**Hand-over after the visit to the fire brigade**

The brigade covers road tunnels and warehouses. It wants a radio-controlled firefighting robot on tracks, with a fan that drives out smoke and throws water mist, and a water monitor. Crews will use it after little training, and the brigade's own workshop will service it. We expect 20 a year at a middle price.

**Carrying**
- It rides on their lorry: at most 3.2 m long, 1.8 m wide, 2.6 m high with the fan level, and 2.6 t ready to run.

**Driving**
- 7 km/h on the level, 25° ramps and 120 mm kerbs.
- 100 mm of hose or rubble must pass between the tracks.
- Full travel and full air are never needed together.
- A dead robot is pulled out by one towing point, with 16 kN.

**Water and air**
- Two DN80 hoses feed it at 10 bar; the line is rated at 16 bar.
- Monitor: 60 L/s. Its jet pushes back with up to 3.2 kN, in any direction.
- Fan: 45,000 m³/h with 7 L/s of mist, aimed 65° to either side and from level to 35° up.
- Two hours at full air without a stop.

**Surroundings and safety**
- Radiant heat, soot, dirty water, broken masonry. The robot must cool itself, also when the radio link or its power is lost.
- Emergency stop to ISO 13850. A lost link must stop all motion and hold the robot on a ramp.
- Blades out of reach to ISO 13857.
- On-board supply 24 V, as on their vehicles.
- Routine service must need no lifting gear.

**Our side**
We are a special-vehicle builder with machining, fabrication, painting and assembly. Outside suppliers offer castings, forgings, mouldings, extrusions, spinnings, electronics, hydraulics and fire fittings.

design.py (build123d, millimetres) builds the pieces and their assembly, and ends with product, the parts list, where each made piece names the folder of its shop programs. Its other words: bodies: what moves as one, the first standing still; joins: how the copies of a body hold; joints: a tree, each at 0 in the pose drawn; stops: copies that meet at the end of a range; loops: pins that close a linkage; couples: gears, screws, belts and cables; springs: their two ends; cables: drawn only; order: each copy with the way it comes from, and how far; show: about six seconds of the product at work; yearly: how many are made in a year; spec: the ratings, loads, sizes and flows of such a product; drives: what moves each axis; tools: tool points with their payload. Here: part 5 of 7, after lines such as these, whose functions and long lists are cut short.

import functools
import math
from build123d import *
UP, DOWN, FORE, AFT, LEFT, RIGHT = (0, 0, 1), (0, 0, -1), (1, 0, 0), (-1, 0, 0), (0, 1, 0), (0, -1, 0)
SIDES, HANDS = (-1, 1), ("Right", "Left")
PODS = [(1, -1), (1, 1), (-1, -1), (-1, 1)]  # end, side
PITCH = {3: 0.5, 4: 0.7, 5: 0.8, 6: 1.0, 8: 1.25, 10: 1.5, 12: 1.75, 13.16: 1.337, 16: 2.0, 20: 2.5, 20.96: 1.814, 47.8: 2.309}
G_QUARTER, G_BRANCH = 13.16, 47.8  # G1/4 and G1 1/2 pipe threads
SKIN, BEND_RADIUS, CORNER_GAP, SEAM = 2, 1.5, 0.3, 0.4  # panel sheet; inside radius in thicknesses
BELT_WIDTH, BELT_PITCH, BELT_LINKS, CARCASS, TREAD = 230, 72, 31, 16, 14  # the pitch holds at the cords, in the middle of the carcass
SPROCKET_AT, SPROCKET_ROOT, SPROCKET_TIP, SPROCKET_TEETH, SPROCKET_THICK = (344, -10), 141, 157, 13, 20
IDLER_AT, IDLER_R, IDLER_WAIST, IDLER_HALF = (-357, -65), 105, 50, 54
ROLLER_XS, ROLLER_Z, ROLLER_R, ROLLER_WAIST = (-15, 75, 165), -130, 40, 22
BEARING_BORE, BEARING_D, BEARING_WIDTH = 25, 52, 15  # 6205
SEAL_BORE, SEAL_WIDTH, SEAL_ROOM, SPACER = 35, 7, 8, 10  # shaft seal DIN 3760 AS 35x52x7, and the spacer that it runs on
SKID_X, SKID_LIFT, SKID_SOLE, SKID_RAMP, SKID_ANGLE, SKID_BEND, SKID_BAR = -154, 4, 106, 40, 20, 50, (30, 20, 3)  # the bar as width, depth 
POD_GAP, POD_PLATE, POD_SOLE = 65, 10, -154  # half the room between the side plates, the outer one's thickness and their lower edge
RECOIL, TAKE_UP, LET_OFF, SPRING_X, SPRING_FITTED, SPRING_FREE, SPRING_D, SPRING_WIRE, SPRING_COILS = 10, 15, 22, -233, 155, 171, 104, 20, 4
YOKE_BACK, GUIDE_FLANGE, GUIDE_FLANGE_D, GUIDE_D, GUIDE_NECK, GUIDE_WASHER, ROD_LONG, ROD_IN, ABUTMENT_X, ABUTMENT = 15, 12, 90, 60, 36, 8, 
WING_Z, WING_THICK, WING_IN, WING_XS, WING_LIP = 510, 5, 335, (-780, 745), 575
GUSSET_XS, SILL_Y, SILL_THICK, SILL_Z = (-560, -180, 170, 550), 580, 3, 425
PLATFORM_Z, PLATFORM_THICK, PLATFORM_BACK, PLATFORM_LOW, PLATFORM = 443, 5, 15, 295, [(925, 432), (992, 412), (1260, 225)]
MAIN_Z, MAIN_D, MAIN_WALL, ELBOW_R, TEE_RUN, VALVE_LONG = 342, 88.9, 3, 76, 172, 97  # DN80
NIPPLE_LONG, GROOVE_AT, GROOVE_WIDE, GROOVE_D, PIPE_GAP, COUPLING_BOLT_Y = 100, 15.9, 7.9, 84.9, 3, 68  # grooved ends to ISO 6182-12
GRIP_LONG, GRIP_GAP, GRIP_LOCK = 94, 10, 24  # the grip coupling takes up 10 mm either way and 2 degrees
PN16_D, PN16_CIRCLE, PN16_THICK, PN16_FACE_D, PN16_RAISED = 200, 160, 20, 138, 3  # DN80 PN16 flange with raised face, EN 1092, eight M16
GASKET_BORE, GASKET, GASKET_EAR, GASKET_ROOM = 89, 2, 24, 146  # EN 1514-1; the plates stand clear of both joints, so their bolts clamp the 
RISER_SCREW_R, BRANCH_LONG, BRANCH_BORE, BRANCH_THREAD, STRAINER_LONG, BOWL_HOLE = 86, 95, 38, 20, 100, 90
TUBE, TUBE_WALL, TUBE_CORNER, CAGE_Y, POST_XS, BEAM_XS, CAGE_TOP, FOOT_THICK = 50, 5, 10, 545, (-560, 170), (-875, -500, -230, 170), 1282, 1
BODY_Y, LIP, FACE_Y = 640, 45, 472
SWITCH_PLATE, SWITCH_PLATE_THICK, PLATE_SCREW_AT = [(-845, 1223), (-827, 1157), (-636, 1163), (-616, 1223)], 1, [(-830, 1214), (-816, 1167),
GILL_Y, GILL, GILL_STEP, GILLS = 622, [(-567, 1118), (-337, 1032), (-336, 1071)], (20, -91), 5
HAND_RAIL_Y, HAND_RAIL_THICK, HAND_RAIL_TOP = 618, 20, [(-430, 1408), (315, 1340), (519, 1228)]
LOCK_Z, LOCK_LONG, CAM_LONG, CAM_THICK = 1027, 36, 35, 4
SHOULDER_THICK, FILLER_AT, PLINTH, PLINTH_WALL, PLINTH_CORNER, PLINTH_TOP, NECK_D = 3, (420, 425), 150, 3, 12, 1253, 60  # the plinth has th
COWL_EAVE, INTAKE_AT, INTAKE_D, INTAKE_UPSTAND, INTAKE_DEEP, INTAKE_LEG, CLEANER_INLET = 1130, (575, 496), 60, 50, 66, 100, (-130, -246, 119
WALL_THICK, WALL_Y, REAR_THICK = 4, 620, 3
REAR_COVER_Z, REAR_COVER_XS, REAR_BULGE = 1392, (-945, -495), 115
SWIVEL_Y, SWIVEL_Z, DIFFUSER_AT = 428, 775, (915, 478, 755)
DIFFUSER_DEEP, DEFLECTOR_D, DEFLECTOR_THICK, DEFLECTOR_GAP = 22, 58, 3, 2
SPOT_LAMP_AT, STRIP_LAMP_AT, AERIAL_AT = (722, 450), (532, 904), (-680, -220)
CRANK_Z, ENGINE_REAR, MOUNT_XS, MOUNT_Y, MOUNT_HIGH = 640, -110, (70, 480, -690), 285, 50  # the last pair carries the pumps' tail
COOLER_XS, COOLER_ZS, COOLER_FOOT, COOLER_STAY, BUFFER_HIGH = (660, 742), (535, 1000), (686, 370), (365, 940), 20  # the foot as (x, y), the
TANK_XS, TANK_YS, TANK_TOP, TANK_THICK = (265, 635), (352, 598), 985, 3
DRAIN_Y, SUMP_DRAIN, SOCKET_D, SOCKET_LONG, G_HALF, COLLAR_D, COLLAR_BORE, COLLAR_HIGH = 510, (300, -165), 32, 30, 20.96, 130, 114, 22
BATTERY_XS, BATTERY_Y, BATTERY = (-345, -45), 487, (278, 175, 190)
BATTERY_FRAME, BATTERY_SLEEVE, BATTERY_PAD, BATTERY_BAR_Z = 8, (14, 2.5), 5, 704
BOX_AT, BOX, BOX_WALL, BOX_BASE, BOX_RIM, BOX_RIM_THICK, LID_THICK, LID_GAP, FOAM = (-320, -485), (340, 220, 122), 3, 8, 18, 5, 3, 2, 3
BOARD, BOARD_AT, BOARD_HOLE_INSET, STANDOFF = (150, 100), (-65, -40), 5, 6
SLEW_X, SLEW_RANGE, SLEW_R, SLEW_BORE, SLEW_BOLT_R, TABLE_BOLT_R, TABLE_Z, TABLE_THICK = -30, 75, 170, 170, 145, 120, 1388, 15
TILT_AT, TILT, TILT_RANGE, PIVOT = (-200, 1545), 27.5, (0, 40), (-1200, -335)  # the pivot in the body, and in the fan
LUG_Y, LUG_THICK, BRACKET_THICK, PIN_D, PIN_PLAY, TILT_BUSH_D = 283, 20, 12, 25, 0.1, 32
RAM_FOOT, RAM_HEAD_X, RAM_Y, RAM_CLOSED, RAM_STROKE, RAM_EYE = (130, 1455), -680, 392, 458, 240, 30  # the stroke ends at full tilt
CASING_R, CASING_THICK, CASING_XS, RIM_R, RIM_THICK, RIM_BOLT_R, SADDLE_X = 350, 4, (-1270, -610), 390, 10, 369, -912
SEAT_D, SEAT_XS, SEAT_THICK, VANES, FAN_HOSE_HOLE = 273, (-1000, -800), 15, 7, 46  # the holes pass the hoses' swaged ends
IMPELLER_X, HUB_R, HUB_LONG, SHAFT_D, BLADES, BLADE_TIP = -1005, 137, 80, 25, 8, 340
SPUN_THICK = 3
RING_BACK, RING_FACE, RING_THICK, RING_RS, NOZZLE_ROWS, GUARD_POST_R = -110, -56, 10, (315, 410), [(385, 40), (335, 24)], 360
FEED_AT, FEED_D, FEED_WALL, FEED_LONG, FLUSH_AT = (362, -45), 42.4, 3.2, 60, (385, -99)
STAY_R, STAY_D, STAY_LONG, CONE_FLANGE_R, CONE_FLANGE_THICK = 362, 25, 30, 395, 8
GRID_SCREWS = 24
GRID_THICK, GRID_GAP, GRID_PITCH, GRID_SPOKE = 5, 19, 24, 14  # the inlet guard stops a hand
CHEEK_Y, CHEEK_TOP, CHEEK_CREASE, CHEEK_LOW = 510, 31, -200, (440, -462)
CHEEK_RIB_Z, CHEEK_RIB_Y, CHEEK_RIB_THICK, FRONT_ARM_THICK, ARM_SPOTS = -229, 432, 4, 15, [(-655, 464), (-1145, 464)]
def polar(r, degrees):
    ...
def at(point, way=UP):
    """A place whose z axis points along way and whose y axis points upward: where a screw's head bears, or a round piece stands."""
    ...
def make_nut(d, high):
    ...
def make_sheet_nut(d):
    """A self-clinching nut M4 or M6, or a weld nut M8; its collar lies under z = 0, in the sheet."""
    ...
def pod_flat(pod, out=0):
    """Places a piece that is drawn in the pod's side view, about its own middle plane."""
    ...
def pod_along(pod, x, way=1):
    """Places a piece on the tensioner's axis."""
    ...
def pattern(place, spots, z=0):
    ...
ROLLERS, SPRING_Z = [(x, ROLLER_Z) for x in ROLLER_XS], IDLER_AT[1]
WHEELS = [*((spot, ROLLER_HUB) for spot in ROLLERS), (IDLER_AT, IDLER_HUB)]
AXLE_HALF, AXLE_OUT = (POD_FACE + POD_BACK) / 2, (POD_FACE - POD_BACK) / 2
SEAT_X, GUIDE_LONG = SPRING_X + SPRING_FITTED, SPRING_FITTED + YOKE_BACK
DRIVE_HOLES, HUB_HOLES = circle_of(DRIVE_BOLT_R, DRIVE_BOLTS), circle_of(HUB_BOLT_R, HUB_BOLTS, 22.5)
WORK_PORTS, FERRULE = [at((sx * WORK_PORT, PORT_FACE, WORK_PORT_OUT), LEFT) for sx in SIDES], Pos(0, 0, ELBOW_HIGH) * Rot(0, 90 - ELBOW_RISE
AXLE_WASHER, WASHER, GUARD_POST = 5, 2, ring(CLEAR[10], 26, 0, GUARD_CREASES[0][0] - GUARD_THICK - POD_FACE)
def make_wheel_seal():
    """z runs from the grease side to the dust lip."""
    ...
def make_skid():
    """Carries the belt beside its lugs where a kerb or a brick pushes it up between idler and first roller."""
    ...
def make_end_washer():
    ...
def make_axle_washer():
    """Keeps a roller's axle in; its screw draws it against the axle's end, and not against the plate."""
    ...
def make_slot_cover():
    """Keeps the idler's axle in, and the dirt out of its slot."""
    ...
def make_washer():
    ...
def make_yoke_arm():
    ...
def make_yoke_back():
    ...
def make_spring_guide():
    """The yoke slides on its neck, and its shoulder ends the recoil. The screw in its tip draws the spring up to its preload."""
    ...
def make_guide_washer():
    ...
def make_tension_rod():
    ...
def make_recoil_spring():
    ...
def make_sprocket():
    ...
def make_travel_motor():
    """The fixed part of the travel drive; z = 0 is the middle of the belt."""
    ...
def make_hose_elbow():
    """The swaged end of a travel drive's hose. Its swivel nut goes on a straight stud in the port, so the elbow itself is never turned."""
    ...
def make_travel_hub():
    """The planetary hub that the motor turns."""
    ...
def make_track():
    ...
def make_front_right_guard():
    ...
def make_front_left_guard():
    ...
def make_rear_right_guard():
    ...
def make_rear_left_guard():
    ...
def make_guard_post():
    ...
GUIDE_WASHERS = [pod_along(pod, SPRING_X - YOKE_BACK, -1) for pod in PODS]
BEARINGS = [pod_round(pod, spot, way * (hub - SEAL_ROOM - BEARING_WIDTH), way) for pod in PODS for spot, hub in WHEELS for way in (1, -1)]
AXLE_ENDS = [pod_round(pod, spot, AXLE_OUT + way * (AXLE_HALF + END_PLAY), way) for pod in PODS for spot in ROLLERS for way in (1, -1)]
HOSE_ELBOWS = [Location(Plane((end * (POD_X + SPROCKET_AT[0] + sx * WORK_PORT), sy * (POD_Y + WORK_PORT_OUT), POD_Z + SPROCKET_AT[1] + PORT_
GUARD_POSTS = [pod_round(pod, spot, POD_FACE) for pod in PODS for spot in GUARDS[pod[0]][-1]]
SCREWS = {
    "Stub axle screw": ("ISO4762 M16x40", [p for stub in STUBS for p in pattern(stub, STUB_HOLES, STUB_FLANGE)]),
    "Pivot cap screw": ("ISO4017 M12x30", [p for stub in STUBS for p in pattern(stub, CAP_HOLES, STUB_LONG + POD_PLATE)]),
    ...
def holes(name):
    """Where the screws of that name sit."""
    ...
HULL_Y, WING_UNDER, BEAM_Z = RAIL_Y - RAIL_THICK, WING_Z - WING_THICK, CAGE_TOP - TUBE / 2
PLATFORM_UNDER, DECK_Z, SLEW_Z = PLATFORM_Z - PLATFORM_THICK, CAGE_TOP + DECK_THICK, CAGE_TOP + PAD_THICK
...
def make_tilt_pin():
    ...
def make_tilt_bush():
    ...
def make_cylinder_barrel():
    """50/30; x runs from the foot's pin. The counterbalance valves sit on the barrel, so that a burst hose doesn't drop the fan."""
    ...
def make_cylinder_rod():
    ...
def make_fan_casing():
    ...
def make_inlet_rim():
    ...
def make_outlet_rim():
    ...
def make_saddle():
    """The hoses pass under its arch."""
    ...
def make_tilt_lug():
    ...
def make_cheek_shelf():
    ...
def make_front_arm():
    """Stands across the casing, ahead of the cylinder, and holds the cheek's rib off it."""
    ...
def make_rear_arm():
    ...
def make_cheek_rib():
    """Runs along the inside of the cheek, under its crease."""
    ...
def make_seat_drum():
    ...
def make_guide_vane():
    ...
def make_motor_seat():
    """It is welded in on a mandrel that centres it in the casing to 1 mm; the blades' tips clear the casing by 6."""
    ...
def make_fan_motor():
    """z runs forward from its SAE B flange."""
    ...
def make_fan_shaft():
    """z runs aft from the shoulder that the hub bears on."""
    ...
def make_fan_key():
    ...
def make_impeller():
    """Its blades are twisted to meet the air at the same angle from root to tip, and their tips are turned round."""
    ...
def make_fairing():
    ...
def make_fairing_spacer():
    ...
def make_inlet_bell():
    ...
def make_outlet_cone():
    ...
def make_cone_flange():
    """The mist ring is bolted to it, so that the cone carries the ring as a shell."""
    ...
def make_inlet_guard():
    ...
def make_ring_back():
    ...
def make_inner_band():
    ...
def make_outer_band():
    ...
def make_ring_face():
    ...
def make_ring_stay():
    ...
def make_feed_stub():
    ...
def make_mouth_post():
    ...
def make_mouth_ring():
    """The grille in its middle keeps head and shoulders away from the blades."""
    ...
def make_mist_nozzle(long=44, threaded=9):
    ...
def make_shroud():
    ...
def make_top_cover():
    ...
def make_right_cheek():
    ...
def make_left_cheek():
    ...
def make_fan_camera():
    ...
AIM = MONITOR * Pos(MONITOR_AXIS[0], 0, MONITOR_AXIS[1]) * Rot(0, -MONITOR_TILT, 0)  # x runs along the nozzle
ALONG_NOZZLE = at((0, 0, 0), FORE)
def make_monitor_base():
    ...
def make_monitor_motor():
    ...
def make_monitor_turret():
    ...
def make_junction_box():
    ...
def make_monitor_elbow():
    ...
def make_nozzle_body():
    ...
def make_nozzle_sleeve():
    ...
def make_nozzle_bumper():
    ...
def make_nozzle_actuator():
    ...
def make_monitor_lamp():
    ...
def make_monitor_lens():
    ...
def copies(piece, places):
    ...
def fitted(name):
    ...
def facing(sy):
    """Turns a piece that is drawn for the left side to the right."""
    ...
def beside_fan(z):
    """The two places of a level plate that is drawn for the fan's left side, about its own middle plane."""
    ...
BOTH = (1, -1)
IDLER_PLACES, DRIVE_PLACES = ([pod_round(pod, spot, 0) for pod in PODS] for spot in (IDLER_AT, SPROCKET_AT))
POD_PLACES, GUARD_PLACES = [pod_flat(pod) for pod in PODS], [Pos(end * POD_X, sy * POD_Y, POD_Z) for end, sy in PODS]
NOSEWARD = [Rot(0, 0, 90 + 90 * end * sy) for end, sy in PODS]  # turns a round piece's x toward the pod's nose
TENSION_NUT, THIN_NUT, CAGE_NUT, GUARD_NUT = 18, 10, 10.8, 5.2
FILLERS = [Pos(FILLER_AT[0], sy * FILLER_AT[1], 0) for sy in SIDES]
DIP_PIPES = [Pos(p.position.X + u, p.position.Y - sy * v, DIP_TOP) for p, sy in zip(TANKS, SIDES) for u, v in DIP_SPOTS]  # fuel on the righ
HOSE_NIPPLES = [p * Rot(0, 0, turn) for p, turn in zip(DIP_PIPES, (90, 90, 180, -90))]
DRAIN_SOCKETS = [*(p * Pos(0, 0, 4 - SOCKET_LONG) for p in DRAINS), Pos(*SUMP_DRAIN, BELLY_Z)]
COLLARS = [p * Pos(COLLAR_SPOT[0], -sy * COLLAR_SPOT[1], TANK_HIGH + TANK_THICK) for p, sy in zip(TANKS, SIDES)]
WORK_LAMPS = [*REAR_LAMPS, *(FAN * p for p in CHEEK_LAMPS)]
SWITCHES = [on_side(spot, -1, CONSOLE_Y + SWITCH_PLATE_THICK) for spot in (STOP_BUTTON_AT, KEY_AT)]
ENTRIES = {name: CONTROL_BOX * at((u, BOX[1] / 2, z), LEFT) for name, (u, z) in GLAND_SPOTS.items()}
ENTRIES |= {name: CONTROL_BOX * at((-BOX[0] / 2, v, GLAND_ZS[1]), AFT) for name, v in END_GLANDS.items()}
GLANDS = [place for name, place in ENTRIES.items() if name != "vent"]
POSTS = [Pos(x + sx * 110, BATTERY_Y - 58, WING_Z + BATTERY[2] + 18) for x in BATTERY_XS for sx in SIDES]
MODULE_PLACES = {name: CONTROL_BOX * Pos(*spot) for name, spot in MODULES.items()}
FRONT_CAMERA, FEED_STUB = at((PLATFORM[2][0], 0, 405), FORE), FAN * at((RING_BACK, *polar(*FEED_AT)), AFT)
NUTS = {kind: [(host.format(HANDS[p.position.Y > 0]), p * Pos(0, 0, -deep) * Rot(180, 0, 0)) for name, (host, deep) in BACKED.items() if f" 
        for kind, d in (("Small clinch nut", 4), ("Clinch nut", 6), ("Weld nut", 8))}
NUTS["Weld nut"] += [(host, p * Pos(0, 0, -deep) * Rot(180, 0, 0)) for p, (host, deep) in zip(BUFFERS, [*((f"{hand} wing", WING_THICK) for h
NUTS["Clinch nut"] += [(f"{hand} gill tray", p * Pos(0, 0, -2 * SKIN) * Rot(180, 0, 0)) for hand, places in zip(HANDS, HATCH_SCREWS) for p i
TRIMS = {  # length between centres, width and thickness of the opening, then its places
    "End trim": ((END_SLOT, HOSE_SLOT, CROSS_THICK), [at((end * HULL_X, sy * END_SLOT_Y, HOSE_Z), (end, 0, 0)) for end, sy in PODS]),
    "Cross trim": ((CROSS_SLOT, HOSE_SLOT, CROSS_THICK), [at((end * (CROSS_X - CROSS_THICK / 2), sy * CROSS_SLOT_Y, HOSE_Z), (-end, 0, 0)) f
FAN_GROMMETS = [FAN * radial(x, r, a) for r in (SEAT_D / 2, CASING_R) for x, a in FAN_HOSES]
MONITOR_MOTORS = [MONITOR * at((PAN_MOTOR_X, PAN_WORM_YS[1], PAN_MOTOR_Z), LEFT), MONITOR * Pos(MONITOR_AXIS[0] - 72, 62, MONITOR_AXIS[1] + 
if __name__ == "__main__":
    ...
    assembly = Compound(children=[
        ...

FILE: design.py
        *copies(make_wheel_seal(), [p * Pos(0, 0, BEARING_WIDTH + SEAL_ROOM - SEAL_WIDTH) for p in BEARINGS]),  # Wheel seal
        *copies(make_skid(), [pod_flat(pod, way * (POD_GAP - SKID_BAR[0] / 2)) * Pos(SKID_X, 0, ROLLER_Z - ROLLER_R + SKID_LIFT + SKID_BAR[1] / 2) for pod in PODS for way in SIDES]),  # Skid
        *copies(make_end_washer(), [*TILT_WASHERS, FAN * IMPELLER * Pos(0, 0, SHAFT_END + 1)]),  # End washer
        *copies(make_axle_washer(), AXLE_ENDS),  # Axle washer
        *copies(make_slot_cover(), [pod_flat(pod, AXLE_OUT + way * (AXLE_HALF + 0.5 + AXLE_WASHER / 2)) * Pos(IDLER_AT[0], 0, SPRING_Z) for pod in PODS for way in BOTH]),  # Slot cover
        *copies(make_yoke_arm(), [pod_flat(pod, way * (IDLER_HALF + POD_PLATE / 2)) for pod in PODS for way in BOTH]),  # Yoke arm
        *copies(make_yoke_back(), POD_PLACES),  # Yoke back
        *copies(make_spring_guide(), [pod_along(pod, SEAT_X, -1) for pod in PODS]),  # Spring guide
        *copies(make_guide_washer(), GUIDE_WASHERS),  # Guide washer
        *copies(make_tension_rod(), [pod_along(pod, SEAT_X + GUIDE_FLANGE - ROD_IN, -1) for pod in PODS]),  # Tension rod
        *copies(make_recoil_spring(), [pod_along(pod, SPRING_X) for pod in PODS]),  # Recoil spring
        *copies(make_nut(20, TENSION_NUT), [pod_along(pod, ABUTMENT_X - TENSION_NUT) for pod in PODS]),  # Tension nut
        *copies(make_nut(20, THIN_NUT), [pod_along(pod, ABUTMENT_X + ABUTMENT) for pod in PODS]),  # Lock nut
        *copies(make_travel_motor(), DRIVE_PLACES),  # Travel motor
        *copies(make_travel_hub(), DRIVE_PLACES),  # Travel hub
        *copies(make_hose_elbow(), HOSE_ELBOWS),  # Hose elbow
        *copies(make_sprocket(), [p * turn for p, turn in zip(DRIVE_PLACES, NOSEWARD)]),  # Sprocket
        *copies(make_track(), POD_PLACES),  # Track
        *copies(make_guard_post(), GUARD_POSTS),  # Guard post
        *copies(make_washer(), [p * Pos(0, 0, -WASHER) for name in ("Guard screw", "Stay bolt", "Riser screw") for p in holes(name)]),  # Washer
        GUARD_PLACES[0] * make_front_right_guard(),  # Front right guard-1
        GUARD_PLACES[1] * make_front_left_guard(),  # Front left guard-1
        GUARD_PLACES[2] * make_rear_right_guard(),  # Rear right guard-1
        GUARD_PLACES[3] * make_rear_left_guard(),  # Rear left guard-1

        make_right_side_panel(),  # Right side panel-1
        make_left_side_panel(),  # Left side panel-1
        make_right_gill_tray(),  # Right gill tray-1
        make_left_gill_tray(),  # Left gill tray-1
        *copies(make_gill_hatch(), [Pos(0, sy * (GILL_Y + SKIN / 2), 0) for sy in SIDES]),  # Gill hatch
        *copies(make_hatch_screw(), [p for places in HATCH_SCREWS for p in places]),  # Hatch screw
        *copies(make_gill_screen(), [Pos(0, sy * (GILL_Y - SKIN / 2), 0) for sy in SIDES]),  # Gill screen
        *copies(make_gill_blade(), GILL_BLADES),  # Gill blade
        make_right_louvre(),  # Right louvre-1
        make_left_louvre(),  # Left louvre-1
        *copies(make_rear_vent(), [Pos(0, sy * (BODY_Y + SKIN / 2), 0) for sy in SIDES]),  # Rear vent
        *copies(make_front_vent(), [Pos(0, sy * (BODY_Y + SKIN / 2), 0) for sy in SIDES]),  # Front vent
        make_console(),  # Console-1
        *copies(make_hand_rail(), [Pos(0, sy * HAND_RAIL_Y, 0) for sy in SIDES]),  # Hand rail
        *copies(make_sill(), [Pos(0, sy * (SILL_Y - SILL_THICK / 2), 0) for sy in SIDES]),  # Sill
        make_right_skirt(),  # Right skirt-1
        make_left_skirt(),  # Left skirt-1
        make_right_shoulder(),  # Right shoulder-1
        make_left_shoulder(),  # Left shoulder-1

        *copies(make_filler_plinth(), [p * Pos(0, 0, PLINTH_FOOT) for p in FILLERS]),  # Filler plinth
        *copies(make_plinth_lid(), [p * Pos(0, 0, PLINTH_TOP) for p in FILLERS]),  # Plinth lid
        make_intake_cowl(),  # Intake cowl-1
        INTAKE * make_intake_elbow(),  # Intake elbow-1
        *copies(make_shoulder_stiffener(), STIFFENERS),  # Shoulder stiffener
        make_hood(),  # Hood-1
        HOOD_LOCK * make_hood_lock(),  # Hood lock-1
        HOOD_LOCK * make_lock_cam(),  # Lock cam-1
        make_front_wall(),  # Front wall-1
        make_nose(),  # Nose-1
        make_grille(),  # Grille-1
        make_apron(),  # Apron-1
        make_rear_wall(),  # Rear wall-1
        *copies(make_wall_tab(), [Pos(0, sy * CAGE_Y, 0) for sy in SIDES]),  # Wall tab
        REAR_GRILLE * make_rear_grille(),  # Rear grille-1
        make_rear_cover(),  # Rear cover-1
        make_tail_cover(),  # Tail cover-1
        make_right_swivel(),  # Right swivel-1
        make_left_swivel(),  # Left swivel-1
        *copies(make_diffuser(), DIFFUSERS),  # Diffuser
        *copies(make_deflector(), DEFLECTORS),  # Deflector
        *copies(make_deflector_spacer(), [p for deflector in DEFLECTORS for p in pattern(deflector, DEFLECTOR_HOLES, -DEFLECTOR_GAP)]),  # Deflector spacer
        *copies(make_strip_lamp(), STRIP_LAMPS),  # Strip lamp
        *copies(make_strip_lamp(), [FAN * p for p in MARKERS]),  # Marker lamp
        *copies(make_work_lamp(), WORK_LAMPS),  # Work lamp
        *copies(make_work_lamp_lens(), WORK_LAMPS),  # Work lamp lens
        *copies(make_spot_lamp(), SPOT_LAMPS),  # Spot lamp
        *copies(make_camera(), SIDE_CAMERAS),  # Side camera
        FRONT_CAMERA * make_front_camera(),  # Front camera-1
        Pos(*AERIAL_AT, REAR_COVER_Z) * make_aerial(),  # Aerial-1
        DISPLAY * make_display(),  # Display-1
        SWITCHES[0] * make_stop_button(),  # Stop button-1
        SWITCHES[1] * make_key_switch(),  # Key switch-1
        *copies(make_switch_nut(), [*(p * Pos(0, 0, -SWITCH_PLATE_THICK) for p in SWITCHES), HOOD_LOCK]),  # Switch nut
        make_switch_plate(),  # Switch plate-1

        make_engine(),  # Engine-1
        *copies(make_engine_mount(), [Pos(x, y, WING_UNDER) for x, y in MOUNTS]),  # Engine mount
        PUMPS * make_pumps(),  # Pumps-1
        make_pump_cradle(),  # Pump cradle-1
        *copies(make_flow_divider(), DIVIDERS),  # Flow divider
        *copies(make_buffer(), BUFFERS),  # Buffer
        make_cooler(),  # Cooler-1
        make_air_cleaner(),  # Air cleaner-1
        make_silencer(),  # Silencer-1
        *copies(make_tank_base(), [p * facing(-sy) for p, sy in zip(TANKS, SIDES)]),  # Tank base
        *copies(make_tank_wall(), [p * facing(way) for p in TANKS for way in BOTH]),  # Tank wall
        *copies(make_tank_lid(), [p * Pos(0, 0, TANK_HIGH + TANK_THICK / 2) * Rot(90 + 90 * sy, 0, 0) for p, sy in zip(TANKS, SIDES)]),  # Tank lid
        *copies(make_dip_pipe(), DIP_PIPES),  # Dip pipe
        *copies(make_hose_nipple(18, 10), HOSE_NIPPLES[:2]),  # Fuel nipple
        *copies(make_hose_nipple(36, 22), HOSE_NIPPLES[2:]),  # Oil nipple
        *copies(make_drain_socket(), DRAIN_SOCKETS),  # Drain socket
        *copies(make_drain_plug(), [p * Rot(180, 0, 0) for p in DRAIN_SOCKETS]),  # Drain plug
        *copies(make_cleaning_collar(), COLLARS),  # Cleaning collar
        *copies(make_cleaning_cover(), [p * Pos(0, 0, COLLAR_HIGH) for p in COLLARS]),  # Cleaning cover
        *copies(make_filler_neck(), [p * Pos(0, 0, TANK_TOP) for p in FILLERS]),  # Filler neck
        *copies(make_filler_cap(), [p * Pos(0, 0, TANK_TOP + NECK_LONG) for p in FILLERS]),  # Filler cap
        *copies(make_battery(), [Pos(x, BATTERY_Y, WING_Z) for x in BATTERY_XS]),  # Battery
        POSTS[3] * make_terminal_fuse(),  # Terminal fuse-1
        POSTS[0] * make_terminal_fuse(),  # Battery terminal-1
        ISOLATOR * make_battery_switch(),  # Battery switch-1
        make_battery_frame(),  # Battery frame-1
        *copies(make_battery_sleeve(), [Pos(p.position.X, BATTERY_Y, WING_Z + BATTERY_FRAME) for p in holes("Battery bolt")]),  # Battery sleeve
        make_battery_bar(),  # Battery bar-1
        *copies(make_battery_pad(), [Pos(x, BATTERY_Y, BATTERY_BAR_Z) for x in BATTERY_XS]),  # Battery pad
        make_valve_block(),  # Valve block-1
        CONTROL_BOX * make_box_base(),  # Box base-1
        CONTROL_BOX * make_box_wall(),  # Box wall-1
        CONTROL_BOX * facing(-1) * make_gland_wall(),  # Gland wall-1
        CONTROL_BOX * make_box_rim(),  # Box rim-1
        CONTROL_BOX * make_box_lid(),  # Box lid-1
        CONTROL_BOX * make_lid_frame(),  # Lid frame-1
        CONTROL_BOX * make_lid_gasket(),  # Lid gasket-1
        *copies(make_gland(), GLANDS),  # Gland
        ENTRIES["vent"] * make_vent_plug(),  # Vent plug-1
        *copies(make_gland_nut(), ENTRIES.values()),  # Gland nut
        *copies(make_standoff(), STANDOFFS),  # Standoff
        CONTROL_BOX * Pos(*BOARD_AT, STANDOFF) * make_controller_board(),  # Controller board-1
        MODULE_PLACES["Safety relay"] * make_module(MODULE_HIGH),  # Safety relay-1
        MODULE_PLACES["Slew driver"] * make_module(MODULE_HIGH),  # Slew driver-1
        MODULE_PLACES["Radio receiver"] * make_module(MODULE_HIGH),  # Radio receiver-1
        MODULE_PLACES["Fuse box"] * make_module(MODULE_HIGH, FUSE_BOX_WIDE),  # Fuse box-1
        *copies(make_bus_node(), NODES),  # Bus node

        SLEW * make_slew_housing(),  # Slew housing-1
        SLEW * make_slew_ring(),  # Slew ring-1
        SLEW * make_slew_gearbox(),  # Slew gearbox-1
        SLEW * make_slew_motor(),  # Slew motor-1
        SLEW * SLEW_ENCODER * make_slew_encoder(),  # Slew encoder-1
        SLEW * make_union_stator(),  # Union stator-1
        SLEW * make_union_rotor(),  # Union rotor-1
        SLEW * make_union_plate(),  # Union plate-1
        SLEW * Pos(0, 0, CAGE_TOP) * make_pilot_ring(),  # Pilot ring-1
        SLEW * make_rain_ring(),  # Rain ring-1
        make_turntable(),  # Turntable-1
        *copies(make_tilt_bracket(), [Pos(0, sy * y, 0) for sy in SIDES for y in BRACKET_YS]),  # Tilt bracket
        *copies(make_cylinder_bracket(), [Pos(0, sy * (CASING_R - LUG_THICK / 2), 0) for sy in SIDES]),  # Cylinder bracket
        *copies(make_trunnion(), TRUNNIONS),  # Trunnion
        *copies(make_trunnion_stay(), [FAN * Pos(0, sy * (CASING_R + LUG_THICK / 2), 0) for sy in SIDES]),  # Trunnion stay
        *copies(make_tilt_pin(), TILT_PINS),  # Tilt pin
        *copies(make_tilt_bush(), [on_side(TILT_AT, sy, LUG_Y + LUG_THICK, -1) for sy in SIDES]),  # Tilt bush
        *copies(make_cylinder_barrel(), RAMS),  # Cylinder barrel
        *copies(make_cylinder_rod(), [p * Pos(RAM_OUT, 0, 0) for p in RAMS]),  # Cylinder rod
        FAN * make_fan_casing(),  # Fan casing-1
        FAN * make_inlet_rim(),  # Inlet rim-1
        FAN * make_outlet_rim(),  # Outlet rim-1
        FAN * make_saddle(),  # Saddle-1
        *copies(make_tilt_lug(), [FAN * Pos(0, sy * (LUG_Y + LUG_THICK / 2), 0) for sy in SIDES]),  # Tilt lug
        *copies(make_cheek_shelf(), beside_fan(CHEEK_TOP - SKIN - SHELF_THICK / 2)),  # Cheek shelf
        *copies(make_front_arm(), [FAN * Pos(ARM_SPOTS[0][0], 0, 0) * facing(sy) for sy in SIDES]),  # Front arm
        *copies(make_rear_arm(), beside_fan(CHEEK_RIB_Z - SHELF_THICK / 2)),  # Rear arm
        *copies(make_cheek_rib(), beside_fan(CHEEK_RIB_Z + CHEEK_RIB_THICK / 2)),  # Cheek rib
        FAN * make_seat_drum(),  # Seat drum-1
        *copies(make_guide_vane(), [FAN * Rot(180 + 360 * k / VANES, 0, 0) for k in range(VANES)]),  # Guide vane
        FAN * at((SEAT_XS[0], 0, 0), FORE) * make_motor_seat(),  # Motor seat-1
        FAN * FAN_MOTOR * make_fan_motor(),  # Fan motor-1
        FAN * IMPELLER * make_fan_shaft(),  # Fan shaft-1
        FAN * IMPELLER * make_fan_key(),  # Fan key-1
        FAN * IMPELLER * make_impeller(),  # Impeller-1
        FAN * FAIRING_AT * make_fairing(),  # Fairing-1
        FAN * FAIRING_AT * make_fairing_spacer(),  # Fairing spacer-1
        FAN * BELL_AT * make_inlet_bell(),  # Inlet bell-1
        FAN * CONE_AT * make_outlet_cone(),  # Outlet cone-1
        FAN * make_cone_flange(),  # Cone flange-1
        FAN * make_inlet_guard(),  # Inlet guard-1
        *copies(make_nut(6, GUARD_NUT), [p * Pos(0, 0, -GRID_THICK - SPUN_THICK - GUARD_NUT) for p in holes("Inlet guard screw")]),  # Guard nut
        FAN * make_ring_back(),  # Ring back-1
        FAN * make_inner_band(),  # Inner band-1
        FAN * make_outer_band(),  # Outer band-1
        FAN * make_ring_face(),  # Ring face-1
        *copies(make_ring_stay(), [FAN * at((RING_BACK - STAY_LONG, *spot), FORE) for spot in STAYS]),  # Ring stay
        FEED_STUB * make_feed_stub(),  # Feed stub-1
        *copies(make_mouth_post(), [FAN * at((RING_FACE, *spot), FORE) for spot in MOUTH_POSTS]),  # Mouth post
        FAN * make_mouth_ring(),  # Mouth ring-1
        *copies(make_mist_nozzle(), [FAN * p for p in MIST_NOZZLES]),  # Mist nozzle
        FAN * at((RING_FACE, *polar(*FLUSH_AT)), FORE) * make_drain_plug(),  # Flush plug-1
        FAN * make_shroud(),  # Shroud-1
        FAN * make_top_cover(),  # Top cover-1
        FAN * make_right_cheek(),  # Right cheek-1
        FAN * make_left_cheek(),  # Left cheek-1
        FAN * FAN_CAMERA * make_fan_camera(),  # Fan camera-1
        *copies(make_module(24, spots=NODE_HOLES), [FAN * INCLINOMETER, SLOPE_SENSOR]),  # Inclinometer
        FAN * FAN_NODE * make_bus_node(2),  # Fan node-1

        MONITOR * make_monitor_base(),  # Monitor base-1
        *copies(make_monitor_motor(), MONITOR_MOTORS),  # Monitor motor
        MONITOR * make_monitor_turret(),  # Monitor turret-1
        MONITOR * make_junction_box(),  # Junction box-1
        AIM * make_monitor_elbow(),  # Monitor elbow-1
        AIM * make_nozzle_body(),  # Nozzle body-1
        AIM * make_nozzle_actuator(),  # Nozzle actuator-1
        AIM * make_monitor_lamp(),  # Monitor lamp-1
        *copies(make_monitor_lens(), [AIM * at((289, sy * 35, 118), FORE) for sy in SIDES]),  # Monitor lens
        AIM * ALONG_NOZZLE * make_nozzle_sleeve(),  # Nozzle sleeve-1
        AIM * ALONG_NOZZLE * make_nozzle_bumper(),  # Nozzle bumper-1

        *copies(make_trim(*TRIMS["End trim"][0]), TRIMS["End trim"][1]),  # End trim
        *copies(make_trim(*TRIMS["Cross trim"][0]), TRIMS["Cross trim"][1]),  # Cross trim
        *copies(make_grommet(*GROMMETS["Fan"]), FAN_GROMMETS),  # Fan grommet
        *copies(make_sheet_nut(4), [p for _, p in NUTS["Small clinch nut"]]),  # Small clinch nut
        *copies(make_sheet_nut(6), [p for _, p in NUTS["Clinch nut"]]),  # Clinch nut
        *copies(make_sheet_nut(8), [p for _, p in NUTS["Weld nut"]]),  # Weld nut
        *fitted("Stub axle screw"),  # Stub axle screw, thread lock
        *fitted("Pivot cap screw"),  # Pivot cap screw, thread lock
        *fitted("Stop post screw"),  # Stop post screw, thread lock
        *fitted("Roller screw"),  # Roller screw, thread lock
        *fitted("Idler screw"),  # Idler screw, thread lock
        *fitted("Travel drive screw"),  # Travel drive screw, thread lock
        *fitted("Sprocket screw"),  # Sprocket screw, thread lock
        *fitted("Guard screw"),  # Guard screw, thread lock
        *fitted("Sill screw"),  # Sill screw, thread lock
        *fitted("Skirt screw"),  # Skirt screw, thread lock
        *fitted("Panel screw"),  # Panel screw, thread lock
        *fitted("Cage bolt"),  # Cage bolt, thread lock
        *fitted("Platform bolt"),  # Platform bolt, thread lock
        *fitted("Tray screw"),  # Tray screw, thread lock
        *fitted("Front camera screw"),  # Front camera screw, thread lock
        *fitted("Monitor bolt"),  # Monitor bolt, thread lock
        *fitted("Riser screw"),  # Riser screw, thread lock
        *fitted("Corner screw"),  # Corner screw, thread lock
        *fitted("Inlet flange screw"),  # Inlet flange screw, thread lock
        *fitted("Breech bolt"),  # Breech bolt, thread lock
        *fitted("Coupling bolt"),  # Coupling bolt, thread lock
        *fitted("Grip screw"),  # Grip screw, thread lock
        *fitted("Tail cover screw"),  # Tail cover screw, thread lock
        *fitted("Apron screw"),  # Apron screw, thread lock
        *fitted("Deck screw"),  # Deck screw, thread lock
        *fitted("Shoulder screw"),  # Shoulder screw, thread lock
        *fitted("Rear cover screw"),  # Rear cover screw, thread lock
        *fitted("Slewing drive bolt"),  # Slewing drive bolt, thread lock
        *fitted("Hanger screw"),  # Hanger screw, thread lock
        *fitted("Front wall screw"),  # Front wall screw, thread lock
        *fitted("Cooler screw"),  # Cooler screw, thread lock
        *fitted("Tank screw"),  # Tank screw, thread lock
        *fitted("Battery bolt"),  # Battery bolt, thread lock
        *fitted("Control box screw"),  # Control box screw, thread lock
        *fitted("Valve block screw"),  # Valve block screw, thread lock
        *fitted("Vent screw"),  # Vent screw, thread lock
        *fitted("Side camera screw"),  # Side camera screw, thread lock
        *fitted("Hand rail screw"),  # Hand rail screw, thread lock
        *fitted("Slope screw"),  # Slope screw, thread lock
        *fitted("Face screw"),  # Face screw, thread lock
        *fitted("Rear wall screw"),  # Rear wall screw, thread lock
        *fitted("Cover lip screw"),  # Cover lip screw, thread lock
        *fitted("Hood screw"),  # Hood screw, thread lock
        *fitted("Grille screw"),  # Grille screw, thread lock
        *fitted("Strip lamp screw"),  # Strip lamp screw, nylon patch
        *fitted("Rear lamp screw"),  # Rear lamp screw, thread lock
        *fitted("Spot lamp screw"),  # Spot lamp screw, thread lock
        *fitted("Swivel screw"),  # Swivel screw, thread lock
        *fitted("Display screw"),  # Display screw, nylon patch
        *fitted("Aerial screw"),  # Aerial screw, nylon patch
        *fitted("Engine bolt"),  # Engine bolt, thread lock
        *fitted("Pump bolt"),  # Pump bolt, thread lock
        *fitted("Board screw"),  # Board screw, nylon patch
        *fitted("Module screw"),  # Module screw, nylon patch
        *fitted("Node screw"),  # Node screw, nylon patch
        *fitted("Lid screw"),  # Lid screw, thread lock
        *fitted("Fan motor bolt"),  # Fan motor bolt, thread lock
        *fitted("Impeller screw"),  # Impeller screw, thread lock
        *fitted("Fairing screw"),  # Fairing screw, thread lock
        *fitted("Bell screw"),  # Bell screw, thread lock
        *fitted("Inlet guard screw"),  # Inlet guard screw, thread lock
        *fitted("Cone screw"),  # Cone screw, thread lock
        *fitted("Stay bolt"),  # Stay bolt, thread lock
        *fitted("Shroud screw"),  # Shroud screw, thread lock
        *fitted("Top cover screw"),  # Top cover screw, thread lock
        *fitted("Mouth ring screw"),  # Mouth ring screw, thread lock
        *fitted("Cheek screw"),  # Cheek screw, thread lock
        *fitted("Cheek lamp screw"),  # Cheek lamp screw, thread lock
        *fitted("Marker screw"),  # Marker screw, nylon patch
        *fitted("Fan camera screw"),  # Fan camera screw, thread lock
        *fitted("Lug module screw"),  # Lug module screw, nylon patch
        *fitted("Turntable bolt"),  # Turntable bolt, thread lock
        *fitted("Tilt pin screw"),  # Tilt pin screw, thread lock
        *fitted("Preload screw"),  # Preload screw, thread lock
        *fitted("Union screw"),  # Union screw, thread lock
        *fitted("Union plate screw"),  # Union plate screw, thread lock
        *fitted("Arm screw"),  # Arm screw, thread lock
        *fitted("Divider screw"),  # Divider screw, thread lock
        *fitted("Cradle bolt"),  # Cradle bolt, thread lock
        *fitted("Deflector screw"),  # Deflector screw, thread lock
        *fitted("Rear foot screw"),  # Rear foot screw, thread lock
        *fitted("Wall tab screw"),  # Wall tab screw, thread lock
        *fitted("Panel top screw"),  # Panel top screw, thread lock
        *fitted("Apron lip screw"),  # Apron lip screw, thread lock
        *fitted("Apron lug screw"),  # Apron lug screw, thread lock
        *fitted("Switch plate screw"),  # Switch plate screw, thread lock
        *fitted("Shoulder lip screw"),  # Shoulder lip screw, thread lock
        *fitted("Stiffener screw"),  # Stiffener screw, thread lock
        *fitted("Cam screw"),  # Cam screw, thread lock
        *fitted("Fork screw"),  # Fork screw, thread lock
        *fitted("Isolator screw"),  # Isolator screw, nylon patch
    ])


# ---------------------------------------------------------------- pieces
S235, S355, SHEET, C45, STAINLESS = "mild steel S235", "structural steel S355", "steel DC01", "steel C45", "stainless steel 304"
LIGHT_SHEET, LIGHT_BAR, SPINNING_SHEET = "aluminium 5052-H32", "aluminium 6061-T6", "aluminium 3003-H14"
RED, WINE, BLACK, GREY, SILVER, YELLOW, BLUE = (f"#{colour} paint" for colour in ("d2101c", "7d1220", "151517", "3d4046", "c4c7cc", "e8c012", "1f3f9a"))
ZINC, PLASTIC = "zinc steel", "black plastic"
ON_PLASTIC = ["Strip lamp screw", "Marker screw", "Display screw", "Aerial screw", "Board screw", "Module screw", "Node screw", "Lug module screw", "Isolator screw"]
MADE = {
    (S355, BLACK): ["Rail", "Cross plate", "Front plate", "Rear plate", "Hull rib", "Gusset", "Outrigger", "Engine bearer", "Pump cradle", "Slew pad", "Inner pod plate", "Outer pod plate", "Pod web", "Spring abutment",
                    "Stop bar", "Skid", "Pivot tube", "Yoke arm", "Yoke back", "Turntable", "Tilt bracket", "Cylinder bracket", "Trunnion", "Trunnion stay", "Tilt lug", "Saddle"],
    (S235, BLACK): ["Belly", "Slot cover", "Axle washer", "Right wing", "Left wing", "Sill bar", "Apron bar", "Apron lug", "Corner lug", "Panel bearer", "Splash tray", "Cage foot", "Cage post", "Side beam", "Rear beam", "Hanger beam", "Front beam", "Cage brace", "Front wall",
                    "Tank base", "Tank wall", "Tank lid", "Dip pipe", "Battery frame", "Battery bar", "Fan casing", "Inlet rim", "Outlet rim", "Cheek shelf", "Front arm", "Rear arm", "Cheek rib", "Union plate",
                    "Seat drum", "Guide vane", "Motor seat", "Inlet guard"],
    (S235, GREY): ["Platform", "Platform back", "Platform rib", "Monitor pad", "Sill", "Right skirt", "Left skirt", "Box base", "Box wall", "Gland wall", "Box rim", "Box lid", "Lid frame"],
    (S235, RED): ["Front right guard", "Front left guard", "Rear right guard", "Rear left guard", "Right shoulder", "Left shoulder", "Filler plinth", "Plinth lid", "Rear wall", "Wall tab"],
    (S235, ZINC): ["Pivot cap", "End washer", "Guide washer", "Guard post", "Battery sleeve", "Shoulder stiffener"],
    (SHEET, RED): ["Right side panel", "Left side panel", "Right gill tray", "Left gill tray", "Gill hatch", "Gill blade", "Intake cowl", "Nose", "Apron", "Rear grille", "Right cheek", "Left cheek"],
    (SHEET, BLACK): ["Gill screen", "Console", "Grille", "Tail cover"],
    (SHEET, GREY): ["Right louvre", "Left louvre", "Rear vent", "Front vent", "Hood", "Rear cover"],
    (C45, ZINC): ["Stop post", "Roller axle", "Idler axle", "Spring guide", "Tilt pin", "Pilot ring"],
    (C45, BLACK): ["Roller", "Idler"],
    ("alloy steel 42CrMo4", "blackened steel"): ["Stub axle"],
    ("wear steel 450 HB", BLACK): ["Sprocket"],
    ("spring steel", BLACK): ["Recoil spring"],
    ("brass C260", "brass"): ["Switch plate"],
    ("phosphor bronze", "phosphor bronze"): ["Pivot bush", "Tilt bush"],
    (STAINLESS, STAINLESS): ["Wheel spacer", "Inlet flange", "Water main", "Riser flange", "Ring back", "Inner band", "Outer band", "Ring face", "Ring stay", "Mouth post", "Mouth ring"],
    (LIGHT_SHEET, GREY): ["Deck"],
    (LIGHT_SHEET, "#868a90 paint"): ["Top cover"],
    (LIGHT_SHEET, SILVER): ["Shroud"],
    (LIGHT_SHEET, BLACK): ["Hand rail", "Cone flange"],
    (LIGHT_SHEET, "aluminium"): ["Deflector"],
    (LIGHT_BAR, "aluminium"): ["Diffuser", "Fairing spacer"],
    (SPINNING_SHEET, SILVER): ["Fairing"],
    (SPINNING_SHEET, BLACK): ["Inlet bell", "Outlet cone"],
    ("rubber EPDM", "black rubber"): ["Battery pad"],
    ("foam", "black rubber"): ["Lid gasket", "Rain ring"],
    ("FR4", "green plastic"): ["Controller board"],
}


def xyz(point):
    return [round(v, 4) + 0 for v in (point.position if isinstance(point, Location) else Vector(point))]

def thread(d, start, end, place=Location(), male=False, pitch=None):
    """A thread along the z axis of that place."""
    return {"male": male, "d": d, "pitch": pitch or PITCH[d], "from": xyz(place * Pos(0, 0, start)), "to": xyz(place * Pos(0, 0, end))}


def tapped(places, d, start, end):
    """Tapped holes from start to end under the heads of these screws."""
    return [thread(d, -start, -end, place) for place in places]


def called(name):
    """A piece's full name: screws go in with thread lock, and those that clamp plastic have a locking patch instead."""
    return name + (", nylon patch" if name in ON_PLASTIC else ", thread lock") * (name in SCREWS)


def unit(name, finish, kg, material="steel", threads=()):
    return {"bought": name, "finish": finish, "material": material, "grams": round(1000 * kg, 1), **({"threads": list(threads)} if threads else {})}


TRAVEL_DRIVE = "hydraulic travel drive 900 N m: piston motor 12 cm3, planetary hub 20:1, spring brake with its own release port, speed pickup"
SLEWING_DRIVE = "worm slewing drive 9 inch 61:1 with gearbox 30:1, motor 24 V 250 W and absolute multi-turn CAN encoder on the worm"
ROTARY_UNION = "rotary union: water DN32 16 bar, oil 2 x DN16 350 bar and 3 x DN6, with slip ring 24 V 6 A and Ethernet"
CYLINDER, FAN_DRIVE = f"hydraulic cylinder 50/30 x {RAM_STROKE}, 160 bar, with bushed eyes and flanged-on double counterbalance valve", "hydraulic piston motor 28 cm3, 300 bar, SAE B, with speed pickup"
WATER_MONITOR, BUTTERFLY = "fire monitor DN80 PN16, 80 L/s, with worm gear motor actuators 24 V 60 W, CAN, fog nozzle and twin lamp", "grooved-end butterfly valve DN80 PN16, EPDM seat, with spring-closing actuator 24 V 40 W"
WORK_LAMP, FOOT_DOWN = "LED work lamp 24 V 12 W", at((0, 0, 0), DOWN)
BOUGHT = {
    "Inner ring": {"bought": "BEARING 6205"}, "Outer ring": {"bought": "BEARING 6205"}, "Tension rod": {"bought": f"ROD M20x{ROD_LONG}"},
    "Tension nut": {"bought": "ISO4032 M20"}, "Lock nut": {"bought": "ISO4035 M20"}, "Washer": {"bought": "ISO7089 M10"},
    "Cage nut": {"bought": "ISO4032 M12"}, "Guard nut": {"bought": "ISO4032 M6"}, "Small clinch nut": {"bought": "CLINCH M4"}, "Clinch nut": {"bought": "CLINCH M6"},
    "Weld nut": unit("hexagon weld nut DIN 929 M8", "steel", 0.006, threads=[thread(8, 6.5, -0.9)]), "Standoff": unit(f"spacer 6 x 3.2 x {STANDOFF}", "aluminium", 0.0003, "aluminium"),
    "Track": unit(f"rubber track {BELT_WIDTH} x {BELT_PITCH} x {BELT_LINKS}, steel-corded, flame-retardant", "black rubber", 25, "rubber"),
    "Travel motor": unit(TRAVEL_DRIVE, YELLOW, 17, threads=[*tapped([at((u, v, -POD_GAP), DOWN) for u, v in DRIVE_HOLES], 12, 0, 18), *tapped(WORK_PORTS, G_HALF, 0, 14)]),
    "Hose elbow": unit("swaged compact hose elbow DN12, 350 bar, with swivel nut, on a straight stud G1/2", ZINC, 0.2, threads=[thread(G_HALF, 0, -12, male=True)]),
    "Wheel seal": unit(f"rotary shaft seal {SEAL_BORE} x {BEARING_D} x {SEAL_WIDTH}, type AS, nbr", "black rubber", 0.013, "rubber NBR"),
    "Travel hub": unit(TRAVEL_DRIVE, BLACK, 9, threads=tapped(pattern(Location(), HUB_HOLES, -SPROCKET_THICK / 2), 12, 0, 20)),
    "Grease nipple": unit("grease nipple M6, DIN 71412 A, straight", ZINC, 0.0031, ZINC, [thread(6, -5.5, 0, male=True)]),
    "Weld tee": unit("butt-weld tee DN80 with two opposite G1 1/2 branches", STAINLESS, 1.5, STAINLESS,
                     [thread(G_BRANCH, BRANCH_LONG, BRANCH_LONG - BRANCH_THREAD, at((TEE_RUN / 2, 0, 0), way), True) for way in (RIGHT, LEFT)]),
    "Main seal": unit(f"flange gasket DN80 PN16, EN 1514-1 FF, {GASKET_BORE} x {PN16_D} x {GASKET}, compressed aramid fibre", "#30343a plastic", 0.08, "fibre"),
    "Breech seal": unit(f"eared gasket of the breech's square flange, DN80 PN16, {GASKET} thick, compressed aramid fibre", "#30343a plastic", 0.04, "fibre"),
    "Strainer": unit("T strainer G1 1/2 PN16, female and male, with stainless basket of 0.8 mm mesh", "brass", 2, "brass",
                     [thread(G_BRANCH, 0, BRANCH_THREAD), thread(G_BRANCH, STRAINER_LONG + BRANCH_THREAD, STRAINER_LONG, male=True)]),
    "Weld elbow": unit("butt-weld elbow DN80 short radius", STAINLESS, 0.8, STAINLESS),
    "Breech": unit("collecting breech, two DN80 hose couplings with check valves, drain cock", "aluminium", 6.5, "aluminium"),
    "Grooved nipple": unit(f"grooved pipe nipple DN80 x {NIPPLE_LONG}, other end plain", STAINLESS, 1.1, STAINLESS),
    "Upper coupling half": unit("upper half of a rigid grooved coupling DN80 PN16, with EPDM gasket", RED, 0.6, "cast iron"),
    "Lower coupling half": unit("lower half of a rigid grooved coupling DN80 PN16, with captive nuts", RED, 0.6, "cast iron", tapped(COUPLING_HOLES, 10, COUPLING_PAD - 0.5, 0)),
    "Grip coupling": unit("axially restrained pipe coupling 88.9 PN16 for plain ends, EPDM sleeve", STAINLESS, 1.5, STAINLESS, tapped(GRIP_HOLES, 10, GRIP_LOCK + 4, 2 * GRIP_LOCK)),
    "Main valve": unit(BUTTERFLY, BLUE, 8, "aluminium"),
    "Valve disc": unit(BUTTERFLY, STAINLESS, 0.5, STAINLESS),
    "Mist valve": unit("angle ball valve G1 1/2 PN16 with spring-closing actuator 24 V 10 W", "brass", 3, "brass", [thread(G_BRANCH, 0, BRANCH_THREAD)]),
    "Spray valve": unit("angle ball valve G1 1/2 PN16 with four outlets and spring-opening actuator 24 V 10 W", "brass", 3, "brass", [thread(G_BRANCH, 0, BRANCH_THREAD)]),
    "Spray nozzle": unit(f"flat spray nozzle with bulkhead thread G1/4 x {SPRAY_THREAD}", STAINLESS, 0.05, STAINLESS, [thread(G_QUARTER, 0, -SPRAY_THREAD, male=True)]),
    "Mist nozzle": unit("hollow cone nozzle G1/4, 7.5 L/min", STAINLESS, 0.09, STAINLESS, [thread(G_QUARTER, 0, -9, male=True)]),
    **{f"{hand} swivel": unit(f"flanged swivel elbow DN15, {hand.lower()}-hand, M20 outlet", "aluminium", 0.9, "aluminium",
                              [*tapped(own_side("Swivel screw", sy), 6, WALL_THICK, 20), thread(20, 0, -20, Pos(DIFFUSER_AT[0], sy * DIFFUSER_AT[1], DIFFUSER_AT[2]), True)])
       for hand, sy in zip(HANDS, SIDES)},
    "Strip lamp": unit("LED strip lamp 24 V 3 W", "#2c1c20 plastic", 0.06, "PC"),
    "Marker lamp": unit("LED marker lamp 24 V 1 W", "white plastic", 0.06, "PC"),
    "Work lamp": unit(WORK_LAMP, PLASTIC, 0.2, "aluminium"), "Work lamp lens": unit(WORK_LAMP, "#aab2b8 plastic", 0.02, "PC"),
    "Spot lamp": unit("LED spot lamp 24 V 20 W", BLACK, 0.55, "aluminium", tapped(pattern(FOOT_DOWN, SPOT_HOLES), 5, 0, 11)),
    "Side camera": unit("driving camera 24 V 3 W, Ethernet, IP67", BLACK, 0.3, "aluminium", tapped(pattern(FOOT_DOWN, CAMERA_HOLES), 5, 0, 10)),
    "Front camera": unit("twin camera, visible and thermal, 24 V 6 W, Ethernet, IP67", BLACK, 0.45, "aluminium"),
    "Fan camera": unit("aiming camera 24 V 3 W, Ethernet, IP67", BLACK, 0.5, "aluminium", tapped(pattern(FOOT_DOWN, [(-14, 0), (14, 0)]), 5, 0, 11)),
    "Aerial": unit("dome aerial for control and video radio", PLASTIC, 0.15, "ASA", tapped(pattern(FOOT_DOWN, AERIAL_HOLES), 5, 0, 11)),
    "Display": unit("CAN display 4.3 inch, 24 V 5 W, IP67", PLASTIC, 0.4, "PC"),
    "Stop button": unit("emergency stop button 22 mm, two break contacts 24 V 6 A, IP67", "red plastic", 0.06, "PA6", [thread(22, -SKIN, -13, male=True, pitch=1.5)]),
    "Key switch": unit("key switch 22 mm, off - on - start, 24 V 6 A, IP67", "chrome", 0.08, "zinc", [thread(22, -SKIN, -13, male=True, pitch=1.5)]),
    "Switch nut": unit("panel nut M22x1.5", PLASTIC, 0.002, "PA6", [thread(22, -SKIN, -SKIN - 6, pitch=1.5)]),
    "Engine": unit("turbo diesel engine 2.4 L, 55 kW at 2600 rpm, with manifold heat shield, starter and its relay, alternator 24 V 55 A and CAN governor", GREY, 235, "cast iron", tapped(holes("Pump bolt"), 16, 20, 46)),
    "Engine mount": unit("rubber mount 75 x 50, M12", "black rubber", 0.6, threads=[thread(12, 0, -15, male=True), thread(12, MOUNT_HIGH, MOUNT_HIGH - 14)]),
    "Pumps": unit("pump stack SAE C: three servo piston pumps 35 cm3 with coils 24 V 18 W, gear pump 6 cm3, tail bracket", BLACK, 78, "cast iron"),
    "Cooler": unit("combined radiator and oil cooler 60 kW, with shroud for a 420 mm fan", BLACK, 34, "aluminium"),
    "Buffer": unit(f"rubber buffer mount 30 x {BUFFER_HIGH} M8, stud 20 mm and tapped hole", "black rubber", 0.044, threads=[thread(8, 0, -20, male=True), thread(8, BUFFER_HIGH, BUFFER_HIGH - 7)]),
    "Flow divider": unit("flow divider and combiner 50:50, 80 L/min, 350 bar, with steering bleed and make-up valves", "steel", 3),
    "Drain socket": unit(f"weld-in socket G1/2 x {SOCKET_LONG}", BLACK, 0.11, threads=[thread(G_HALF, 0, SOCKET_LONG, pitch=1.814)]),
    "Drain plug": unit("screw plug G1/2 with captive seal, hexagon socket 10", ZINC, 0.046, threads=[thread(G_HALF, 0, -14, male=True, pitch=1.814)]),
    "Flush plug": unit("stainless screw plug G1/2 with captive seal, hexagon socket 10", STAINLESS, 0.046, STAINLESS, [thread(G_HALF, 0, -14, male=True)]),
    "Oil nipple": unit("weld-on elbow for tube 28, with 24 degree cone M36x2, ISO 8434-1", BLACK, 0.4),
    "Fuel nipple": unit("weld-on elbow for tube 28, with 24 degree cone M18x1.5, ISO 8434-1", BLACK, 0.4),
    "Cleaning collar": unit(f"weld-on tank collar M{COLLAR_D}x2", BLACK, 0.53, threads=[thread(COLLAR_D, COLLAR_HIGH, 6, male=True, pitch=2)]),
    "Cleaning cover": unit(f"screw cover M{COLLAR_D}x2 with seal and ultrasonic level sender 24 V 0.5 W", PLASTIC, 0.35, "PA6", [thread(COLLAR_D, 0, -15, pitch=2)]),
    "Deflector spacer": unit(f"spacer 8 x 4.3 x {DEFLECTOR_GAP}", "aluminium", 0.0002, "aluminium"),
    "Air cleaner": unit("air cleaner 170 mm with inlet elbow, dust and water valve, and straps", PLASTIC, 3.5, "PP"),
    "Intake elbow": unit(f"mandrel-bent steel elbow {INTAKE_D} x 1.5, 90 degrees, radius {INTAKE_D}", RED, 0.41),
    "Hatch screw": unit("knurled thumb screw M6x10 with plastic head 20 mm and nylon patch", "red plastic", 0.007, threads=[thread(6, 0, -10, male=True)]),
    "Hood lock": unit(f"quarter-turn lock M22 x {LOCK_LONG} with key insert, IP65", "chrome", 0.09, "zinc", [thread(22, -SKIN, -LOCK_LONG, male=True, pitch=1.5), *tapped(local("Cam screw", HOOD_LOCK), 6, 0.5, 14)]),
    "Lock cam": unit(f"flat cam {CAM_LONG} for a quarter-turn lock, square 8", ZINC, 0.024),
    "Silencer": unit("spark-arresting silencer 190 mm with straps", STAINLESS, 9, STAINLESS),
    "Filler neck": unit("weld-on filler neck M60x2", BLACK, 1.25, threads=[thread(NECK_D, NECK_LONG, NECK_LONG - 24, male=True, pitch=2)]),
    "Filler cap": unit("vented filler cap M60x2", "#b8951c plastic", 0.14, "PA6", [thread(NECK_D, 0, -22, pitch=2)]),
    "Battery": unit("starter battery 12 V 70 Ah, L3", PLASTIC, 18.5, "PP"),
    "Valve block": unit("hydraulic valve block: open-centre 4/3 valve and 3/2 brake valve with coils 24 V 20 W, relief valve 40 bar, filter", "steel", 14),
    "Gland": unit("cable gland M16x1.5 for one cable of 4.5 to 10 mm, IP68", PLASTIC, 0.008, "PA6", [thread(GLAND_D, 0, -8, male=True, pitch=1.5)]),
    "Vent plug": unit("membrane vent plug M16x1.5, IP68", PLASTIC, 0.004, "PA6", [thread(GLAND_D, 0, -8, male=True, pitch=1.5)]),
    "Gland nut": unit("gland lock nut M16x1.5", PLASTIC, 0.002, "PA6", [thread(GLAND_D, -BOX_WALL, -BOX_WALL - 5, pitch=1.5)]),
    **{f"{name} grommet": unit(f"slit rubber grommet {hole} x {bore}, {panel} mm panel", "black rubber", hole / 6000, "rubber EPDM") for name, (hole, bore, panel) in GROMMETS.items()},
    **{name: unit(f"edge trim for {panel} mm plate, {2 * long + math.pi * wide:.0f} long", "black rubber", (2 * long + math.pi * wide) / 15000, "rubber EPDM") for name, ((long, wide, panel), _) in TRIMS.items()},
    "Platform trim": unit(f"edge trim for {PLATFORM_THICK} mm plate, 150 long, notched at its corners", "black rubber", 0.01, "rubber EPDM"),
    "Terminal fuse": unit("battery terminal clamp with two cube fuses 32 V, 250 A and 80 A", "red plastic", 0.16, "brass"),
    "Battery terminal": unit("battery terminal clamp for 35 mm2, with cover", PLASTIC, 0.12, "brass"),
    "Battery switch": unit("flanged battery master switch 24 V 250 A, 1000 A for starting, lockable, IP67", "red plastic", 0.35, "PA6"),
    "Safety relay": unit("safety relay 24 V, two channels, each with a 70 A contact", "yellow plastic", 0.3, "PA6"),
    "Slew driver": unit("DC motor driver 24 V 30 A, CAN", "aluminium", 0.3, "aluminium"),
    "Radio receiver": unit("radio control receiver and video sender 24 V 12 W, CAN and two Ethernet ports, with watchdog contact", PLASTIC, 0.25, "aluminium"),
    "Fuse box": unit("fuse box 24 V 100 A, two rails of six ways behind an isolator relay, and one way ahead of it", PLASTIC, 0.45, "PA6"),
    "Bus node": unit("CAN input and output module with Ethernet switch, 16 x M12, L-coded supply 24 V 2 x 16 A, IP67", PLASTIC, 0.5, "PA6"),
    "Fan node": unit("Ethernet input and output module with switch and CAN port, 8 x M12, Y-coded supply 24 V 6 A, IP67", PLASTIC, 0.3, "PA6"),
    "Inclinometer": unit("three-axis inclinometer 24 V 0.5 W, CAN, IP67", PLASTIC, 0.15, "aluminium"),
    "Slew housing": unit(SLEWING_DRIVE, BLACK, 30, "cast iron", tapped(pattern(at((0, 0, SLEW_Z), DOWN), SLEW_HOLES), 12, 0, 24)),
    "Slew ring": unit(SLEWING_DRIVE, BLACK, 15, threads=tapped(pattern(Location(), TABLE_HOLES, TABLE_Z), 12, 0, 24)),
    "Slew gearbox": unit(SLEWING_DRIVE, BLUE, 6, "aluminium"), "Slew motor": unit(SLEWING_DRIVE, BLACK, 6.5), "Slew encoder": unit(SLEWING_DRIVE, BLACK, 0.4, "aluminium"),
    "Union stator": unit(ROTARY_UNION, BLACK, 24), "Union rotor": unit(ROTARY_UNION, BLACK, 17, threads=tapped(pattern(Location(), ROTOR_HOLES, ROTOR_TOP), 6, 0, 16)),
    "Impeller": unit(f"axial impeller {2 * BLADE_TIP} mm, {BLADES} twisted cast blades, bore {SHAFT_D} with keyway, balanced to G6.3 at 2900 rpm", "aluminium", 13, "aluminium"),
    "Feed stub": unit(f"weld nipple R1 1/4 x {FEED_LONG}, DIN 2982", STAINLESS, 0.17, STAINLESS),
    "Cylinder barrel": unit(CYLINDER, BLACK, 5.4), "Cylinder rod": unit(CYLINDER, "chrome", 2.8),
    "Fan motor": unit(FAN_DRIVE, BLACK, 11.5, "cast iron", tapped([Pos(0, 0, MOTOR_LONG)], 10, 0, 20)),
    "Fan shaft": unit(FAN_DRIVE, "steel", 1, threads=tapped([Pos(0, 0, SHAFT_END)], 12, 0, 24)),
    "Fan key": unit("parallel key DIN 6885 A 8x7x40", "steel", 0.017),
    **{name: unit(WATER_MONITOR, finish, kg, material) for name, finish, kg, material in [
        ("Monitor base", WINE, 6, "aluminium"), ("Monitor motor", BLACK, 1.5, "steel"), ("Monitor turret", WINE, 6.5, "aluminium"), ("Junction box", WINE, 2.5, "aluminium"),
        ("Monitor elbow", WINE, 3.2, "aluminium"), ("Nozzle body", BLACK, 2.6, "aluminium"), ("Nozzle actuator", BLACK, 0.9, "aluminium"), ("Monitor lamp", BLACK, 0.9, "aluminium"),
        ("Monitor lens", "#e8c012 plastic", 0.02, "PC"), ("Nozzle sleeve", BLACK, 1.9, "aluminium"), ("Nozzle bumper", YELLOW, 0.3, "TPU")]},
    **{called(name): {"bought": size, "finish": ZINC} for name, (size, _) in SCREWS.items()},
}
PIECES = {name: {"folder": name.lower().replace(" ", "_"), "material": material, "finish": finish} for (material, finish), names in MADE.items() for name in names} | BOUGHT
for name, finish in (("Outlet cone", SILVER), ("Right cheek", BLACK), ("Left cheek", BLACK)):
    PIECES[name]["inside"] = finish


# ---------------------------------------------------------------- bodies, joins and joints
def one(*names):
    return each(0, *names)


def some(name, numbers):
    return [f"{called(name)}-{k + 1}" for k in numbers]


def share(name, k, count=1):
    """The copies that belong to pod, side or wheel number k."""
    return some(name, range(k * count, (k + 1) * count))


def each(k, *names):
    return [f"{called(name)}-{k + 1}" for name in names]


def screws(name, k=0, parts=1):
    return share(name, k, len(holes(name)) // parts)


def nuts_of(host):
    return [(*each(k, kind), place) for kind, rows in NUTS.items() for k, (name, place) in enumerate(rows) if name == host]


def joined(how, first, others):
    return [[first, other, how] for other in others]


POD_NAMES = ["front right", "front left", "rear right", "rear left"]
IDLER_SEAT, SEATS = len(ROLLERS), len(WHEELS)
HUB_WASHER, STAY_WASHER = len(TILT_WASHERS), len(GUARD_POSTS)
STAY_WASHERS = some("Washer", range(STAY_WASHER, STAY_WASHER + len(STAYS)))
RISER_WASHERS = some("Washer", [STAY_WASHER + len(STAYS) + k for k in range(len(RISER_HOLES))])
MIST_RING = [*one("Ring back", "Inner band", "Outer band", "Ring face", "Feed stub"), *share("Ring stay", 0, len(STAYS)), *share("Mouth post", 0, 4)]
PAN_PARTS, TILT_PARTS = [*one("Monitor turret", "Junction box"), "Monitor motor-2"], [*one("Monitor elbow", "Nozzle body", "Nozzle actuator", "Monitor lamp"), *share("Monitor lens", 0, 2)]
BODIES = {
    "chassis": one("Belly"), "valve disc": one("Valve disc"),
    "union rotor": [*one("Union rotor", "Union plate"), *screws("Union plate screw")],
    "turntable": [*one("Slew ring", "Turntable", "Fork screw", "Rain ring"), *share("Tilt bracket", 0, 4), *(c for name in ("Cylinder bracket", "Trunnion", "Tilt pin") for c in share(name, 0, 2)), *screws("Turntable bolt"),
                  *(c for name in ("End washer", "Tilt pin screw") for c in some(name, (0, 1, 4, 5)))],
    "fan": [*one("Fan casing", "Inlet rim", "Outlet rim", "Saddle", "Seat drum", "Motor seat", "Fan motor", "Fairing", "Fairing spacer", "Inlet bell", "Outlet cone", "Inlet guard", "Mouth ring", "Shroud", "Top cover",
                 "Right cheek", "Left cheek", "Fan camera", "Inclinometer", "Fan node", "Cone flange", "Flush plug"), *share("Fan grommet", 0, len(FAN_GROMMETS)), *(copy for hand in HANDS for copy, _ in nuts_of(f"{hand} cheek")),
            *share("Guard nut", 0, GRID_SCREWS), *MIST_RING, *share("Guide vane", 0, VANES), *share("Mist nozzle", 0, len(MIST_NOZZLES)),
            *(c for name in ("Tilt lug", "Tilt bush", "Trunnion stay", "Cheek shelf", "Front arm", "Rear arm", "Cheek rib", "Marker lamp") for c in share(name, 0, 2)), *(c for name in ("Trunnion", "Tilt pin screw", "Work lamp", "Work lamp lens") for c in share(name, 1, 2)),
            *share("End washer", 1, 2), *STAY_WASHERS, *(c for name in FAN_SCREWS if name != "Impeller screw" for c in screws(name))],
    "impeller": [*one("Fan shaft", "Fan key", "Impeller", "Impeller screw"), *each(HUB_WASHER, "End washer")],
    "monitor turret": PAN_PARTS, "monitor barrel": TILT_PARTS, "nozzle sleeve": one("Nozzle sleeve", "Nozzle bumper"),
}
